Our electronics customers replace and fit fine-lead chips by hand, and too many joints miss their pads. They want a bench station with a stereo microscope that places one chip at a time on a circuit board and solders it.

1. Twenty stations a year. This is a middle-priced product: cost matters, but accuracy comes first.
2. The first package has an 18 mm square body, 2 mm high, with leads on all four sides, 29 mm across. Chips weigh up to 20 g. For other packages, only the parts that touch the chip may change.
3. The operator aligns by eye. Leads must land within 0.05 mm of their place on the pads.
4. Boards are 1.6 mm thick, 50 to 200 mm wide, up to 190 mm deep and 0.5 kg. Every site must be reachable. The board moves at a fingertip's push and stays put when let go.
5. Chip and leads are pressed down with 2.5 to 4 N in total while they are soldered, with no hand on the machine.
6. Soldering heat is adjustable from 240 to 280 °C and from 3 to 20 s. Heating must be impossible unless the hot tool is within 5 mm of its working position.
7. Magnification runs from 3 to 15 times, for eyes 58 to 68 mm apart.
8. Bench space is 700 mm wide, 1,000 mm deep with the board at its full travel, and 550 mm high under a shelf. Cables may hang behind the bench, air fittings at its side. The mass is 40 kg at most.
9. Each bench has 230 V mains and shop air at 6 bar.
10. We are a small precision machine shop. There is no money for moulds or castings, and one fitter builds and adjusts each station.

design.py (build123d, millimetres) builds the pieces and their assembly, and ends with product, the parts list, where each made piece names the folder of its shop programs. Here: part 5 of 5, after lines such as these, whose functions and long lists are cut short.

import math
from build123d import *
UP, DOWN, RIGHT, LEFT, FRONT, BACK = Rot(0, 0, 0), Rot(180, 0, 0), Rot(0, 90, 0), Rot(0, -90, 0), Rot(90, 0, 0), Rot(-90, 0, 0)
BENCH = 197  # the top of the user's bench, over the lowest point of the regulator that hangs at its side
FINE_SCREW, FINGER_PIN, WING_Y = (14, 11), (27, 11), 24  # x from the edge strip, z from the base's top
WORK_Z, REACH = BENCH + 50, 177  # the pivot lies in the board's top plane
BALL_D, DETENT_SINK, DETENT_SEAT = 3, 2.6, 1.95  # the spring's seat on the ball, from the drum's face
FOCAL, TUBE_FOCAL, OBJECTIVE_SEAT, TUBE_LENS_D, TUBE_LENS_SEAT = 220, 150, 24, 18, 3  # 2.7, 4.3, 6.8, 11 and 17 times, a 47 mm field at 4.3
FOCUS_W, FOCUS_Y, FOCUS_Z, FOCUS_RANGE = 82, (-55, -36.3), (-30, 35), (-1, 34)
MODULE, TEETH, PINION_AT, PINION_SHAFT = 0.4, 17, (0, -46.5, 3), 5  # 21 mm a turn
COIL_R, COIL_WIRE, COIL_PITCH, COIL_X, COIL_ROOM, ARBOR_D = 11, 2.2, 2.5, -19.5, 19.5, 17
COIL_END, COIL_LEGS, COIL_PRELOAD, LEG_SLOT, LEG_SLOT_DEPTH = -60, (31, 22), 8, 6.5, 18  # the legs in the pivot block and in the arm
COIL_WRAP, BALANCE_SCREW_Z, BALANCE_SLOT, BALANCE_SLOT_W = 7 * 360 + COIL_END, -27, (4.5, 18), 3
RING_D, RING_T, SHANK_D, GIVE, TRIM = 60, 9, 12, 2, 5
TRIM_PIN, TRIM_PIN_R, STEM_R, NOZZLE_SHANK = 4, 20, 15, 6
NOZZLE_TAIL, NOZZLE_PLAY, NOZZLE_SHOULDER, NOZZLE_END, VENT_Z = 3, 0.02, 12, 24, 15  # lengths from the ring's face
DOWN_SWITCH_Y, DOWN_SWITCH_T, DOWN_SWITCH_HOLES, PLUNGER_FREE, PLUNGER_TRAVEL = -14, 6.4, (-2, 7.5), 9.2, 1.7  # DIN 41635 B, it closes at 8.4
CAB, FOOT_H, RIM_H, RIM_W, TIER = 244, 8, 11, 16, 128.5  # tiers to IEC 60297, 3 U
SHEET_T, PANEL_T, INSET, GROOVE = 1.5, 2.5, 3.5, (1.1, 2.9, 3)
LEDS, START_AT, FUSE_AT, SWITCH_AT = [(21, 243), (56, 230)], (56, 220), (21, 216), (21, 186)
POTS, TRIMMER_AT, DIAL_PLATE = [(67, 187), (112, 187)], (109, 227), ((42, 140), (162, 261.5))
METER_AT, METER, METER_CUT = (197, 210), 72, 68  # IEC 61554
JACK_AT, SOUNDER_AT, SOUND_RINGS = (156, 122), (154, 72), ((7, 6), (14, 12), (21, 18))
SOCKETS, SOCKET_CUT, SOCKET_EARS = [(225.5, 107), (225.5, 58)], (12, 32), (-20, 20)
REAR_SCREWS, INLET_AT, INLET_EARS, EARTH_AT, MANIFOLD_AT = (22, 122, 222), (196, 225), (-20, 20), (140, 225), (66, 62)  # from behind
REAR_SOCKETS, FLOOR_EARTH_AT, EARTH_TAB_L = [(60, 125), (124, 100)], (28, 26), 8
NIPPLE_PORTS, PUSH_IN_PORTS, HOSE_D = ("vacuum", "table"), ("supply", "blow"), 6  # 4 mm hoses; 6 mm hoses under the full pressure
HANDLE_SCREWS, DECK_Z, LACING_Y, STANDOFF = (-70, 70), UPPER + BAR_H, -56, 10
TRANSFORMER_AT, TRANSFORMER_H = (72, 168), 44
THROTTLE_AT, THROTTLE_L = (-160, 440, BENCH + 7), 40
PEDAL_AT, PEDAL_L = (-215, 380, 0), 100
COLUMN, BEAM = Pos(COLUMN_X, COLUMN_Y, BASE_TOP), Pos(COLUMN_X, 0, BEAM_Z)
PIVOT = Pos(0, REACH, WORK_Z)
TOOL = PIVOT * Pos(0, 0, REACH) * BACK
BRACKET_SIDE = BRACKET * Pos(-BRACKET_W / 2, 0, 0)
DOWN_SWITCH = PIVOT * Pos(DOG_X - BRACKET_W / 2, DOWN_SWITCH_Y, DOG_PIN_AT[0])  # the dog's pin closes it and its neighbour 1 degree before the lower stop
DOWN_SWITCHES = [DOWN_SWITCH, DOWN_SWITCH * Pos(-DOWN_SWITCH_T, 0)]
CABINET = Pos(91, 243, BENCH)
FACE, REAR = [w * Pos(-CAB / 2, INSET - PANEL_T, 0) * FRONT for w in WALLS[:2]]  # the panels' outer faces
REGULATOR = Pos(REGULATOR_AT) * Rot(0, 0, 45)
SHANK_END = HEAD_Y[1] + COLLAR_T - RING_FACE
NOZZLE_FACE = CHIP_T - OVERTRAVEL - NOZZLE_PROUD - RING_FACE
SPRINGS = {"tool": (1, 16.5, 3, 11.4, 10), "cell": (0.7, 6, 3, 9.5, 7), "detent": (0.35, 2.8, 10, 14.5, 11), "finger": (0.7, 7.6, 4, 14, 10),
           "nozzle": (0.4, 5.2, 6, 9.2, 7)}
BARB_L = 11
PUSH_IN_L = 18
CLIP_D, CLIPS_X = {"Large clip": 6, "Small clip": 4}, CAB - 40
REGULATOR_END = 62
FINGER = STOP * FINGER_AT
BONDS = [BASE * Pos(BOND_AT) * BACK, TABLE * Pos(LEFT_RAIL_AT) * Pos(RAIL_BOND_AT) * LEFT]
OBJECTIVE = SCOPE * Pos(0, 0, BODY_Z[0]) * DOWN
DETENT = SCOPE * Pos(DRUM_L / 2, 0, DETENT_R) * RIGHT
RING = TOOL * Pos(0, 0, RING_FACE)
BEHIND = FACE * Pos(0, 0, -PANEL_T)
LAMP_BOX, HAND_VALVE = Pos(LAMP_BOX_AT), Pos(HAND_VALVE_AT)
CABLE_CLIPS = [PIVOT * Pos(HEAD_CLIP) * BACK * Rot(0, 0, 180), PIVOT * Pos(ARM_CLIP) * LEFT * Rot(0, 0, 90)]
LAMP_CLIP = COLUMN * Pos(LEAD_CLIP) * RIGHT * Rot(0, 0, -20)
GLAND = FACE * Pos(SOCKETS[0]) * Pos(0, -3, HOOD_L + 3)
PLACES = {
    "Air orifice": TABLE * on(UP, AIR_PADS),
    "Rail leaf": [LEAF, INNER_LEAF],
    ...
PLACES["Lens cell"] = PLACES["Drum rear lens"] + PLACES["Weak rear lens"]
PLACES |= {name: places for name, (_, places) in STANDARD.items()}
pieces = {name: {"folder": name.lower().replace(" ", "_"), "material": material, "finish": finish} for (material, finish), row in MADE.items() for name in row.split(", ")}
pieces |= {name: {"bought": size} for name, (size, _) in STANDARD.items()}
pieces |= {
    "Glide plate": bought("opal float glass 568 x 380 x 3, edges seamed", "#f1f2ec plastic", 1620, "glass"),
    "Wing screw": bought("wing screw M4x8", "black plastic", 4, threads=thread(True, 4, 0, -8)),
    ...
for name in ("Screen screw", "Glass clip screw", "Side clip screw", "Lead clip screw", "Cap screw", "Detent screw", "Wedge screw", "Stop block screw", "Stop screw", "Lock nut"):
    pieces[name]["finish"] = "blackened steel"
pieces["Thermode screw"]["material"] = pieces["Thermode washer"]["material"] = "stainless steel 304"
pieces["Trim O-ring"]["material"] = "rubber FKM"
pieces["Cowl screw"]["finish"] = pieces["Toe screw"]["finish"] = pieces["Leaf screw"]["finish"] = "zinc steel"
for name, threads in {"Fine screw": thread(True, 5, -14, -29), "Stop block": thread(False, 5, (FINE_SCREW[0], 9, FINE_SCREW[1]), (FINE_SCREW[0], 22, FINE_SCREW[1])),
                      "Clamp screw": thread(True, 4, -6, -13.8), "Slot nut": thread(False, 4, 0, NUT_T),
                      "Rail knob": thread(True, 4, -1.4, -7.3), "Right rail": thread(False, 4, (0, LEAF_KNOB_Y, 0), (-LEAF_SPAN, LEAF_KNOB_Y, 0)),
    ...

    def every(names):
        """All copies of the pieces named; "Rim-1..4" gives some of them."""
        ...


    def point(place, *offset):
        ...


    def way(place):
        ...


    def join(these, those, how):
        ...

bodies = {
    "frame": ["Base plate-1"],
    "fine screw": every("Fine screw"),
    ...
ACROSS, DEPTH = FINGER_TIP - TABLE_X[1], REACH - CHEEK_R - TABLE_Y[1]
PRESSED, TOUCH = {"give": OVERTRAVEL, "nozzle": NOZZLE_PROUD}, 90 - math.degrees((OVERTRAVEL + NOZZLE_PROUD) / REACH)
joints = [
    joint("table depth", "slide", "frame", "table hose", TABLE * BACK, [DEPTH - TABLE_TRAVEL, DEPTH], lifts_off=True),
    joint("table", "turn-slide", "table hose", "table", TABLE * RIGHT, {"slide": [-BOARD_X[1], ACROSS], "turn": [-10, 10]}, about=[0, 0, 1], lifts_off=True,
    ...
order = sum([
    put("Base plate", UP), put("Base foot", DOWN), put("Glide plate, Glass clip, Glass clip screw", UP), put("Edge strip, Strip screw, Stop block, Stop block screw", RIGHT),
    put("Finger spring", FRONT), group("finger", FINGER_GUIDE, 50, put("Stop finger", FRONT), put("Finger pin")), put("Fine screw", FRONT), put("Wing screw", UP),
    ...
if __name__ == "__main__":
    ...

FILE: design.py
    # Air plugs and nipples go in with thread sealant; preload nut, arm handle, rail knob, detent, balance and nozzle screws and the screws of shafts with medium thread locker.
    # The bearings' inner rings slide on the h5 shaft, so that the preload washer takes up their play.
    # The glass lies on a film of soft silicone, so that the base's growth doesn't bow it, and a wire cuts it free.
    joins = sum([
        join("Base foot, Glide plate", "Base plate", "glue"), join("Cabinet foot", "Floor", "glue"), join("Small clip-1..3, Large clip-1", "Rear panel", "glue"), join("Small clip-4", "Bridge", "glue"),
        join("Card post", "Deck", "glue"), join("Table plate, Table apron", "Table sole", "glue"), join("Chip leads, Placed chip", "Work board", "solder"),
        join("Column dowel, Pivot dowel", "Base plate", "press"), join("Beam dowel", "Top beam", "press"), join("Finger pin", "Stop finger", "press"),
        join("Air orifice", "Table sole", "press"), join("Leaf pin", "Slider", "press"), join("Tommy pin", "Clamp screw", "press"),
        join("Beam splitter", "Splitter cell", "glue"), join("Objective lens", "Objective barrel", "glue"),
        join("Drum front lens, Weak front lens", "Drum", "glue"), join("Drum rear lens, Weak rear lens", "Lens cell", "glue"),
        join("Dog pin", "Stop dog", "glue"), join("Trim grip", "Ring collar", "press"),
        join("Tube lens", "Scope body", "glue"), join("Deflecting prism", "Head wedge", "glue"),
        join("Porro prism, Lower Porro prism", "Right prism base, Left prism base", "glue"), join("Prism pivot", "Head wedge", "press"),
        join("Eyepiece tube", "Right prism cover, Left prism cover", "glue"), join("Eyepiece", "Dioptre ring", "rests"), join("Eye cup", "Eyepiece", "press"),
        join("Pinion bush, Focus stop pin", "Focus block", "press"), join("Knob disc", "Focus knob", "glue"), join("Drum dial", "Drum knob", "glue"),
        join("Bearing outer", "Pivot block", "press"), join("Anvil pin, Washer pin", "Arm", "press"), join("Trim pin, Tool shank", "Tool ring", "press"),
        join("Stay tube, Tube ferrule", "Arm", "glue"), join("Stay tube, Guide sleeve", "Head", "glue"),
        join("Standoff-1..8", "Floor", "press"), join("Standoff-9..12", "Deck", "press"), join("Meter clamp", "Meter", "clamp"), join("Panel knob", "Potentiometer", "press"),
        join("LED-1", "Mains panel", "glue"), join("LED-2, Trimmer", "Timer panel", "glue"), join("Sounder", "Socket panel", "glue"),
        join("Lamp box", "Base plate", "rests"), join("Earth tab", "Side cover, Lid, Mains panel, Rear panel", "weld"),
        join("Fuse boot, Switch boot", "Fuse holder, Mains switch", "glue"),
        join("Hood", "Socket", "press"),  # plugged in and held by the contacts
        join("Spout", "Hand valve", "crimp"),  # gripped by the valve's compression nut
        join("Meter needle, Meter zero", "Meter", "press"), join("Gauge needle", "Gauge dial", "press"), join("Gauge dial", "Gauge", "glue"),  # the needles turn in their bought movements
    ], [])

    # Supplies. 230 V: inlet, fuse T 0.8 A and two-pole switch to the 80 VA transformer; rear panel, covers, mains panel and floor each have an earth wire.
    # 24 V, 2.7 A from the supply board: heater (2.5 A for 75 s at most, fuse T 3.15 A, MOSFET and a relay with an 8 mA coil on the control board), both down switches and two valves (0.08 A each, transistors on the valve board, worked by the pedals).
    # 12 V on the control board: thermocouple, start button, pots, meter, sounder. 12 V, 1.7 A from the lamp box
    def inside(x, y, z):
        return point(CABINET, x, y, z)

    def bench(x, y, z):
        return [x, y, BENCH + z]

    def end(copy, by, place, **more):
        return {"on": copy, "by": by, "at": point(place), "out": way(place), "row": way(place * RIGHT), **more}

    def back_of(copy, by, at, depth, **more):
        return end(copy, by, FACE * Pos(*at, -depth) * DOWN, **more)

    def plug(board, ref):
        return {"board": f"{board} board-1", "ref": ref}

    def clip(copy, place, d):
        return {"by": copy, "at": point(place, 5.5 + d / 2, 0, 1 + d / 2), "along": way(place * BACK)}

    def wires(size, amps, *rows):
        return [[net, a, b, f"{size} {colour}", amps] for net, a, b, colour in map(str.split, rows)]

    def loom(name, ends, runs, strands, holds=None):
        return {"name": name, "after": "Deck screw-1", "ends": ends, "holds": holds or {}, "runs": runs, "wires": strands}

    def rear_loom(name, k, card, run, nets, poles=(1, 2, 3)):
        ends = {"socket": end(f"{name}-1", "solder", REAR * Pos(*REAR_SOCKETS[k], -12) * DOWN, pitch=2.5), "card": card | {"keyed": "label"}}
        strands = wires("AWG24", 0.01, *[f"{net} socket.{poles[pin - 1]} card.{pin} {colour}" for pin, (net, colour) in enumerate(nets, 1)])
        return loom(name, ends, [covered("twisted", "socket", *run, "card")], strands)

    def covered(cover, *via):
        return {"via": via, "cover": cover}

    def laced(x):
        return {"tie": {"tie": "Deck-1", "at": inside(x, CAB / 2 + LACING_Y + 4, DECK_Z + 4), "along": way(RIGHT)}}

    def stuck(*clips):
        places = [PLACES[copy[:-2]][int(copy[-1]) - 1] for copy in clips]
        return {copy: {"by": copy, "at": point(at, 0, 0, 1 + CLIP_D[copy[:-2]] / 2), "along": way(at * BACK)} for copy, at in zip(clips, places)}

    def hose(name, kind, d, start, stop, *runs):
        return {"name": name, "ends": {"a": start, "b": stop}, "holds": stuck(*[run[0] for run in runs[1:]]), "runs": runs, "cables": [{"kind": kind, "d": d, "from": "a", "to": "b"}]}

    def nipple(name, k):
        return end(f"{name}-{k}", "fitting", PLACES[name][k - 1] * (Pos(0, 12, 6) * BACK if name == "Hose elbow" else Pos(0, 0, PUSH_IN_L if name == "Port fitting" else BARB_L)))

    port = {name: nipple(piece, k) for piece, names in (("Port nipple", NIPPLE_PORTS), ("Port fitting", PUSH_IN_PORTS)) for k, name in enumerate(names, 1)}
    throttle = [end("Table throttle-1", "fitting", Pos(THROTTLE_AT) * side * Pos(0, 0, THROTTLE_L / 2)) for side in (BACK, FRONT)]
    WINDINGS = CABINET * Pos(*TRANSFORMER_AT, FOOT_H + SHEET_T + TRANSFORMER_H)
    EARTHED, PEDAL_NETS = ("inlet", "stud", "right", "lid", "left", "panel", "floor", "tool"), (("FLOAT", "white"), ("PICK", "yellow"), ("PEDAL", "red"))
    # White and green are type K extension wire all the way to the board, whose sensor takes the cold junction; the fifth core earths heater, thermode and nozzle.
    TOOL_CORES = (("TOOL", "red", 2.5), ("HEATER", "blue", 2.5), ("RETURN", "type K white", 0), ("COUPLE", "type K green", 0), ("PE", "green-yellow", 0))
    SWITCH_NETS, SWITCH_POLES = (("ARM", "brown"), ("FEED", "white"), ("RELAY", "green")), (1, 3, 4)  # a 3-pole M8 to IEC 61076-2-104 has poles 1, 3 and 4
    PEDAL_SLACK = [point(Pos(-130, 530) * Rot(0, 0, -15 * k), -95, 0, 2 + k / 6) for k in range(55)]  # coiled
    harnesses = [
        # The inlet's receptacles are fully insulated; boots cover the lugs of fuse holder and switch.
        loom("Mains", {"inlet": end("Mains inlet-1", "spade 4.8", REAR * Pos(INLET_AT) * Pos(0, -4, -18) * DOWN, pitch=14),
                       "fuse": back_of("Fuse holder-1", "solder", FUSE_AT, 30, pitch=5), "primary": end("Transformer-1", "lead", WINDINGS * Pos(-28, 10)),
                       "switch": back_of("Mains switch-1", "solder", SWITCH_AT, PANEL_T + 18,
                                         pins={str(k): point(BEHIND * Pos(SWITCH_AT), x, z, -18) for k, (x, z) in enumerate(((-5, 7), (-5, -7), (5, 7), (5, -7)), 1)})},
             [covered("sleeve", "inlet", 140, inside(40, 180, 245), "rear"), covered("sleeve", "primary", 165, inside(42, 178, 150), inside(32, 166, 177), "rear"),
              covered("sleeve", "rear", 26, "front"), covered("sleeve", "front", 142, inside(22, 85, 230), "fuse"), covered("sleeve", "front", 140, inside(40, 60, 205), "switch")],
             wires("0.75 mm2", 0.4, "L inlet.1 fuse.1 brown", "LF fuse.2 switch.1 brown", "N inlet.2 switch.3 blue", "LS switch.2 primary.1 brown", "NS switch.4 primary.2 blue"),
             {name: {"tie": "Deck-1", "at": inside(19, y, DECK_Z + 6), "along": way(BACK)} for name, y in (("rear", 140), ("front", 115))}),
        # Twin crimps carry the earth on when a cover is unplugged. Frame, deck and low-voltage panels are bonded by their screws, on masked seats.
        loom("Earth", {"inlet": end("Mains inlet-1", "spade 4.8", REAR * Pos(INLET_AT) * Pos(0, 5, -18) * DOWN),
                       "stud": end("Earth stud-1", "ring M4", REAR * Pos(*EARTH_AT, -PANEL_T - 3.7) * FRONT, row=way(FRONT)),
                       "floor": end("Earth stud-2", "ring M4", PLACES["Earth washer"][1] * Pos(0, 0, 3.7) * RIGHT, row=way(UP)),
                       "tool": back_of("Socket-1", "solder", (SOCKETS[0][0] - 3, SOCKETS[0][1] - 13), 12),
                       **{name: end(f"Earth tab-{k + 1}", "spade 4.8", PLACES["Earth tab"][k] * Pos(0, 0, EARTH_TAB_L)) for k, name in enumerate(("right", "left", "lid", "panel"))}},
             [["inlet", 115, inside(68, 195, 215), inside(98, 220, 195), "stud"], ["stud", 190, inside(125, 220, 198), inside(170, 205, 232), "right"],
              ["right", 140, inside(165, 175, 232), "lid"], ["lid", 185, inside(100, 130, 232), "left"], ["left", 140, inside(55, 70, 252), "panel"],
              ["panel", 350, inside(48, 50, 215), inside(72, 40, 150), inside(78, 28, 45), "floor"], ["floor", 270, inside(120, 26, 22), inside(195, 42, 45), inside(215, 45, 85), "tool"]],
             wires("0.75 mm2", 0, *[f"PE {a}.1 {b}.1 green-yellow" for a, b in zip(EARTHED, EARTHED[1:])])),
        # Base, stand and board holder are earthed against static, at bare threads
        {"name": "Bond lead", "ends": {"case": end("Earth tab-5", "spade 4.8", PLACES["Earth tab"][4] * Pos(0, 0, EARTH_TAB_L)),
                                       "base": end("Bond screw-1", "ring M3", Pos(BONDS[0].position) * RIGHT, row=way(BACK)),
                                       "table": end("Bond screw-2", "ring M3", Pos(BONDS[1].position) * BACK, row=way(LEFT))},
         "runs": [["case", 435, bench(95, 505, 55), bench(-60, 290, 10), "base"],
                  covered("grey sleeve", "base", 480, bench(-125, 275, 14), bench(-150, 300, 24), bench(-150, 241, 24), bench(-148, 130, 25), bench(-115, 50, 34), "table")],
         "wires": wires("0.5 mm2 silicone", 0, "PE case.1 base.1 green-yellow", "PE base.1 table.1 green-yellow")},
        # A detachable cord set: a pull unplugs it.
        {"name": "Mains cord", "ends": {"plug": end("Mains inlet-1", "C13", REAR * Pos(*INLET_AT, 3)), "mains": {"by": "open", "at": bench(139, 610, 0), "out": way(UP)}},
         "runs": [["plug", 265, bench(139, 600, 170), "mains"]], "cables": [{"kind": "3x0.75 black mains cable", "d": 6.5, "from": "plug", "to": "mains", "amps": 0.4}]},
        {"name": "Pedal lead", "ends": {"pedal": end("Foot switch-1", "lead", Pos(PEDAL_AT) * Pos(0, PEDAL_L / 2, 12) * BACK),
                                        "plug": end("Pedal socket-1", "M8 4", REAR * Pos(*REAR_SOCKETS[1], 3))},
         "runs": [{"dressed": True, "via": ["pedal", 2000, *PEDAL_SLACK, bench(20, 620, -178), bench(100, 610, -150), bench(160, 595, -90), bench(195, 580, 0), bench(208, 565, 80), "plug"]}],
         "cables": [{"kind": "3x0.25 black cable", "d": 3.8, "from": "pedal", "to": "plug",
                     "cores": [[net, str(k), str(k), colour, 0.01] for k, (net, colour) in enumerate(PEDAL_NETS, 1)]}]},
        rear_loom("Pedal socket", 1, plug("Valve", "J4"), [175, inside(140, 190, 95), inside(180, 145, 65)], PEDAL_NETS),
        rear_loom("Switch socket", 0, plug("Control", "J6"), [130, inside(186, 212, 150), inside(186, 217, 165), inside(192, 208, 205)], SWITCH_NETS, SWITCH_POLES),
        loom("Secondary", {"winding": end("Transformer-1", "lead", WINDINGS * Pos(-15, -30)), "card": plug("Supply", "J1")}, [["winding", 80, "card"]],
             wires("0.75 mm2", 4.4, "AC1 winding.1 card.1 yellow", "AC2 winding.2 card.3 yellow")),
        loom("Control supply", {"a": plug("Supply", "J2"), "b": plug("Control", "J1")},
             [covered("twisted", "a", 165, inside(112, 82, 160), "tie"), covered("twisted", "tie", 95, inside(72, 82, 200), "b")],
             wires("AWG20", 2.6, "+24V a.1 b.1 red", "GND a.2 b.2 black"), laced(92)),
        loom("Valve supply", {"a": plug("Supply", "J3"), "b": plug("Valve", "J1")}, [["a", 65, "b"]], wires("AWG22", 0.2, "+24V a.1 b.1 red", "GND a.2 b.2 black")),
        loom("Pilot lamp", {"card": plug("Supply", "J4"), "led": back_of("LED-1", "solder", LEDS[0], PANEL_T + 5, pitch=2.5)},
             [covered("twisted", "card", 160, inside(36, 56, 160), "tie"), covered("twisted", "tie", 160, inside(66, 55, 235), "led")],
             wires("AWG24", 0.01, "PILOT card.1 led.1 orange", "GND card.2 led.2 black"), laced(54)),
        # Lug 3 is a potentiometer's clockwise end, so that heat and time both rise clockwise.
        loom("Timer panel", {"card": plug("Control", "J3"), "trim": back_of("Trimmer-1", "solder", TRIMMER_AT, PANEL_T + 10, pitch=5),
                             **{name: back_of(f"Potentiometer-{k + 1}", "solder", POTS[k], PANEL_T + 12, pitch=5) for k, name in enumerate(("heat", "time"))},
                             "hot": back_of("LED-2", "solder", LEDS[1], PANEL_T + 5, pitch=2.5), "run": back_of("Start button-1", "solder", START_AT, PANEL_T + 12, pitch=4)},
             [covered("ties", "card", 85, "fork"), *[["fork", 75, name] for name in ("heat", "time", "trim", "hot", "run")]],
             wires("AWG24", 0.01, "TOP card.1 heat.3 red", "SET card.2 heat.2 white", "LEAST card.3 heat.1 grey", "TIME card.4 time.1 yellow", "SWING card.5 time.2 green",
                   "TRIM card.6 trim.1 violet", "GND card.7 trim.2 black", "HEAT_LAMP card.8 hot.1 orange", "HEATER card.9 hot.2 blue", "BUTTON card.10 run.1 brown",
                   "GND card.11 run.2 black"), {"fork": {"at": inside(96, 62, 215), "along": way(FRONT)}}),
        loom("Meter", {"card": plug("Control", "J4"), "meter": back_of("Meter-1", "solder", METER_AT, 36, pitch=20)}, [["card", 122, inside(178, 95, 240), "meter"]],
             wires("AWG24", 0.001, "METER card.1 meter.1 red", "TRIM card.2 meter.2 violet")),
        loom("Sounder", {"card": plug("Control", "J5"), "sounder": back_of("Sounder-1", "lead", SOUNDER_AT, PANEL_T + 14)},
             [covered("twisted", "card", 90, inside(158, 85, 200), "tie"), covered("twisted", "tie", 165, inside(122, 56, 158), inside(140, 50, 80), "sounder")],
             wires("AWG24", 0.01, "+12V card.1 sounder.1 red", "BEEP card.2 sounder.2 black"), laced(140)),
        loom("Tool socket", {"card": plug("Control", "J2"), "socket": back_of("Socket-1", "solder", SOCKETS[0], 12, pitch=6, row=way(UP))},
             [covered("ties", "card", 110, inside(172, 82, 200), "tie"), covered("ties", "tie", 145, inside(205, 56, 158), inside(220, 50, 108), "socket")],
             wires("AWG20", 2.5, "TOOL card.1 socket.1 red", "HEATER card.2 socket.2 blue") + wires("AWG20 type K", 0, "RETURN card.3 socket.3 white", "COUPLE card.4 socket.4 green"), laced(185)),
        # The remote socket uses poles 6 to 8 and the tool 1 to 5, so that a plug in the wrong socket meets nothing.
        loom("Pedals", {"card": plug("Valve", "J2") | {"keyed": "label"}, "jack": back_of("Pedal jack-1", "solder", JACK_AT, PANEL_T + 26, pitch=5),
                        "remote": back_of("Socket-2", "solder", SOCKETS[1], 12, pins={str(k): point(FACE * Pos(SOCKETS[1]), 0, 6 * (k - 7), -12) for k in (6, 7, 8)})},
             [["card", 145, "jack"], ["jack", 135, inside(195, 50, 85), "remote"]],
             wires("AWG24", 0.01, *[f"{net} {a}.{k} {b}.{k + skip} {colour}" for a, b, skip in (("card", "jack", 0), ("jack", "remote", 5))
                                    for k, (net, colour) in enumerate(PEDAL_NETS, 1)])),
        loom("Valves", {"card": plug("Valve", "J3"), **{name: end(f"Solenoid valve-{k + 1}", "lead", PLACES["Solenoid valve"][k] * Pos(0, -25, 28) * FRONT)
                                                        for k, name in enumerate(("vacuum", "table"))}}, [["card", 150, "vacuum"], ["card", 150, "table"]],
             wires("AWG24", 0.08, "COILS card.1 table.1 red", "TABLE card.2 table.2 black", "COILS card.3 vacuum.1 red", "VACUUM card.4 vacuum.2 black")),
        {"name": "Tool cable",
         "ends": {"hood": end("Socket-1", "heavy-duty", GLAND * Pos(0, 0, 9), drawn="Hood-1", fitted_in_place=True), "heater": end("Heater-1", "lead", RING * Pos(-STEM_R, 0, SHANK_END)),
                  "strip": {"by": "strip", "body": "arm", "at": point(CABLE_CLIPS[0], 8.5, 12, 4), "along": way(UP)}},
         "holds": {"heel": clip("Cable clip-2", CABLE_CLIPS[1], 6), "head": clip("Cable clip-1", CABLE_CLIPS[0], 6), **stuck("Large clip-1")},
         "runs": [["hood", 635, bench(316, 137, 68), bench(312, 180, 12), bench(307, 250, 4), bench(285, 365, 4), bench(248, 485, 4), bench(222, 515, 65), "Large clip-1"],
                  ["Large clip-1", 420, bench(30, 470, 120), bench(-20, 380, 70), bench(-12, 295, 35), bench(-8, 255, 58), "heel"],
                  ["heel", 77.5, "head"], ["head", 12, "strip"], ["strip", 68, bench(-17, 258, 208), "heater"]],
         "wires": [[net, f"strip.{k}", f"heater.{k}", f"AWG24 PTFE {colour}", amps] for k, (net, colour, amps) in enumerate(TOOL_CORES, 1)],
         "cables": [{"kind": "5x0.25 black silicone cable", "d": 5.7, "from": "hood", "to": "strip",
                     "cores": [[net, str(k), str(k), colour, amps] for k, (net, colour, amps) in enumerate(TOOL_CORES, 1)]}]},
        # Both down switches close only at the lower stop. One lets the control heat, the other works the relay in the heater's supply.
        {"name": "Arm switch", "ends": {"relay": end("Down switch-2", "lead", DOWN_SWITCHES[1] * Pos(-DOWN_SWITCH_T / 2, 2, sum(DOWN_SWITCH_HOLES) / 2 + 10)),
                                        "down": end("Down switch-1", "lead", DOWN_SWITCH * Pos(-DOWN_SWITCH_T / 2, 2, sum(DOWN_SWITCH_HOLES) / 2 + 10)),
                                        "strip": {"by": "strip", "at": point(PLACES["Small clip"][3], 0, -7, 3), "along": way(RIGHT)},
                                        "plug": end("Switch socket-1", "M8 3", REAR * Pos(*REAR_SOCKETS[0], 3))},
         "holds": {"bracket": {"tie": "Stop bracket-1", "at": point(BRACKET_SIDE, -2, -35, -10), "along": way(UP)}, **stuck("Small clip-3", "Small clip-4")},
         "runs": [["down", 55, "bracket"], ["relay", 56, "bracket"], ["bracket", 68, point(BRACKET_SIDE, -10, -20, 6), "strip"], ["strip", 7, "Small clip-4"],
                  ["Small clip-4", 410, bench(-45, 380, 150), bench(30, 480, 178), "Small clip-3"], ["Small clip-3", 205, bench(245, 550, 140), "plug"]],
         "wires": wires("AWG26", 0.01, "ARM strip.1 down.1 black", "FEED strip.3 down.2 black", "FEED strip.3 relay.1 black", "RELAY strip.4 relay.2 black"),
         "cables": [{"kind": "3x0.25 grey cable", "d": 3.8, "from": "strip", "to": "plug",
                     "cores": [[net, str(k), str(k), colour, 0.01] for k, (net, colour) in zip(SWITCH_POLES, SWITCH_NETS)]}]},
        {"name": "Lamps", "ends": {"box": end("Lamp box-1", "lead", LAMP_BOX * Pos(20, 49, 14) * BACK),
                                   **{name: end(f"Lamp-{k + 1}", "solder", PLACES["Lamp"][k] * Pos(0, 0, -10) * DOWN, pitch=4) for k, name in enumerate(("board", "tool"))}},
         "holds": {"clip": clip("Lead clip-1", LAMP_CLIP, 3), "fork": {"by": "glue", "on": "Top beam-1", "at": point(BEAM, -18, 85, -2), "along": way(FRONT)}},
         "runs": [covered("grey sleeve", "box", 335, bench(-185, 280, 55), bench(-115, 285, 100), bench(-89, 262, 131),
                          bench(-90, 238, 140), bench(-90, 209, 170), bench(-90, 175, 192), "clip"),
                  covered("grey sleeve", "clip", 92, "fork"),
                  ["fork", 115, bench(-150, 45, 228), bench(-148, 10, 229), "board"], ["fork", 90, bench(-148, 48, 222), bench(-140, 27, 219), "tool"]],
         "wires": wires("AWG24 PTFE", 0.85, "LAMP1 box.1 board.1 black", "LAMP2 box.2 board.2 black", "LAMP1 box.3 tool.1 black", "LAMP2 box.4 tool.2 black")},
        {"name": "Lamp box cord", "ends": {"box": end("Lamp box-1", "lead", LAMP_BOX * Pos(6, -77, 14) * FRONT), "mains": {"by": "open", "at": bench(-230, 370, 3), "out": [0.3, -0.9, 0.3]}},
         "runs": [["box", 385, bench(-216, 88, 38), bench(-194, 90, 53), bench(-176, 123, 68), bench(-173, 181, 72), bench(-180, 260, 75), bench(-215, 320, 25), "mains"]],
         "cables": [{"kind": "2x0.5 white cable", "d": 5, "from": "box", "to": "mains", "cores": [["L", "1", "1", "brown", 0.15], ["N", "2", "2", "blue", 0.15]]}]},
        hose("Supply hose", "white PU hose 6x4", HOSE_D, end("Regulator-1", "fitting", REGULATOR * Pos(REGULATOR_END, 0) * RIGHT), port["supply"],
             ["a", 440, bench(545, 400, -125), bench(450, 470, -125), bench(330, 512, -95), "Large clip-2"], ["Large clip-2", 100, bench(293, 522, 40), "b"]),
        hose("Blow hose", "black PU hose 6x4", HOSE_D, end("Hand valve-1", "fitting", HAND_VALVE * Pos(0, 57) * BACK), port["blow"],
             ["a", 640, bench(318, 37, 8), bench(328, 119, 6), bench(327, 216, 4), bench(322, 350, 4), bench(312, 490, 4), bench(310, 535, 30), "b"]),
        hose("Vacuum hose", "white PU hose", 4, port["vacuum"], nipple("Hose elbow", 2),
             ["a", 195, bench(245, 515, 105), "Small clip-2"], ["Small clip-2", 405, bench(30, 470, 150), bench(10, 390, 110), bench(55, 290, 60), "b"]),
        hose("Head hose", "white PU hose", 4, nipple("Head nipple", 1), nipple("Head nipple", 2), ["a", 105, bench(7, 278, 193), "b"]),
        hose("Table feed", "white PU hose", 4, port["table"], throttle[0],
             ["a", 185, bench(255, 530, 48), "Small clip-1"], ["Small clip-1", 375, bench(0, 530, 25), bench(-130, 540, 10), "b"]),
        hose("Table hose", "white PU hose", 4, throttle[1], nipple("Hose elbow", 1),
             ["a", 526, bench(-212, 335, 14), bench(-160, 241, 23), bench(-152, 130, 25), bench(-140, 60, 25), bench(-124, 0, 28), "b"]),
    ]

    SHARP = math.degrees((FOCAL - point(OBJECTIVE, 0, 0, OBJECTIVE_SEAT + 4)[2] + WORK_Z) / (MODULE * TEETH / 2))  # the board is in focus here
    product = {
        "name": "Manual fine placer with stereo microscope",
        "yearly": 20,
        "pieces": pieces, "bodies": bodies, "joins": joins, "joints": joints, "order": order, "harnesses": harnesses,
        "stops": [{"joint": "swing", "at": 0, "between": ["Anvil pin-1", "Stop screw-1"]}, {"joint": "swing", "at": 90, "between": ["Stop dog-1", "Stop screw-2"]},
                  {"joint": "table.slide", "at": ACROSS, "between": ["Table plate-1", "Stop finger-1"]}],
        "couples": [{"follows": "focus", "drive": "focus knob", "ratio": math.radians(MODULE * TEETH / 2), "between": ["Rack-1", "Pinion-1"]}],
        "followers": [{"joint": "detent", "between": ["Detent ball-1", "Drum-1"], "toward": -1}, {"joint": "finger", "between": ["Stop finger-1", "Fine screw-1"], "toward": 1},
                      {"joint": "down switch", "between": ["Switch plunger-1", "Dog pin-1"], "toward": -1},
                      {"joint": "relay switch", "between": ["Switch plunger-2", "Dog pin-1"], "toward": -1}],

        "springs": [{"copy": "Tool spring-1", "from": ["tool", point(RING, 0, 0, RING_T)], "to": ["trim", point(RING, 0, 0, RING_T + SPRINGS["tool"][4])]},
                    {"copy": "Detent spring-1", "from": ["ball", point(DETENT, 0, 0, DETENT_SEAT)], "to": ["scope", point(DETENT, 0, 0, DETENT_SEAT + SPRINGS["detent"][4])]},
                    {"copy": "Finger spring-1", "from": ["finger", point(FINGER, *FINE_SCREW)], "to": ["frame", point(FINGER, *FINE_SCREW, -SPRINGS["finger"][4])]},
                    {"copy": "Nozzle spring-1", "from": ["nozzle", point(RING, 0, 0, NOZZLE_SHOULDER)], "to": ["tool", point(RING, 0, 0, NOZZLE_SHOULDER + SPRINGS["nozzle"][4])]},
                    {"copy": "Balance spring-1", "from": ["frame", point(PIVOT, COIL_X, COIL_R, -COIL_LEGS[0])],
                     "to": ["arm", point(PIVOT * Rot(COIL_END, 0, 0), COIL_X + COIL_WRAP / 360 * COIL_PITCH, COIL_R, COIL_LEGS[1])]}],
        "tools": [{"on": "Nozzle-1", "at": point(RING, 0, 0, NOZZLE_FACE), "payload_kg": 0.02}],
        "carries": [{"on": ["Work board-1"], "newtons": 10}],
        # Base and cabinet stand free on their feet on the bench; only the regulator, below its edge, and one hose clip are fixed to it
        "stands": False, "mounted": ["Bench bracket-1", "Large clip-2"], "beside": every("Table throttle, Hand valve, Spout"),
        "show": [{"move": {"table.slide": -45, "table depth": -50, "table.turn": 6, "focus knob": 300}, "seconds": 1.2},
                 {"move": {"table.slide": 0, "table depth": 0, "table.turn": 0, "focus knob": SHARP, "drum": 120, "right eye": -8, "left eye": 8, "left dioptre": 180, "trim": 4}, "seconds": 1.4},
                 {"move": {"swing": TOUCH, "trim": 0}, "seconds": 1.4}, {"move": {"swing": 90, **PRESSED}, "seconds": 0.2}, {"light": True, "seconds": 0.6},
                 {"move": {"swing": TOUCH, "give": 0, "nozzle": 0}, "seconds": 0.2}, {"move": {"swing": 0}, "seconds": 1.2}],
        "spec": {"grams": 31000,
                 "volts": 230, "watts": 105, "hot": {"Heater-1": 300},
                 "loads": [{"on": "Nozzle-1", "newtons": 5, "way": way(TOOL), "at": point(RING, 0, 0, NOZZLE_FACE)}, {"in": "Manifold-1", "bar": 6}],
                 "work": [{"drive": "focus knob", "by": "finger", "out": "focus", "travel": FOCUS_RANGE[1] - FOCUS_RANGE[0], "newtons": 28}],
                 "flows": [{"of": "air", "bar": 0.8, "in": point(RING, 0, 0, NOZZLE_FACE + 1), "out": point(RING, 0, 0, SHANK_END + BARB_L - 1), "bore": 1.5},
                           {"of": "air", "bar": 0.8, "in": point(PLACES["Head nipple"][0], 0, 0, BARB_L - 1), "out": point(PLACES["Hose elbow"][1], 0, 11, 6), "bore": 1.5},
                           {"of": "air", "bar": 6, "in": point(PLACES["Port fitting"][0], 0, 0, PUSH_IN_L - 2), "out": point(PLACES["Port fitting"][1], 0, 0, PUSH_IN_L - 2), "bore": 1.5}]},
    }
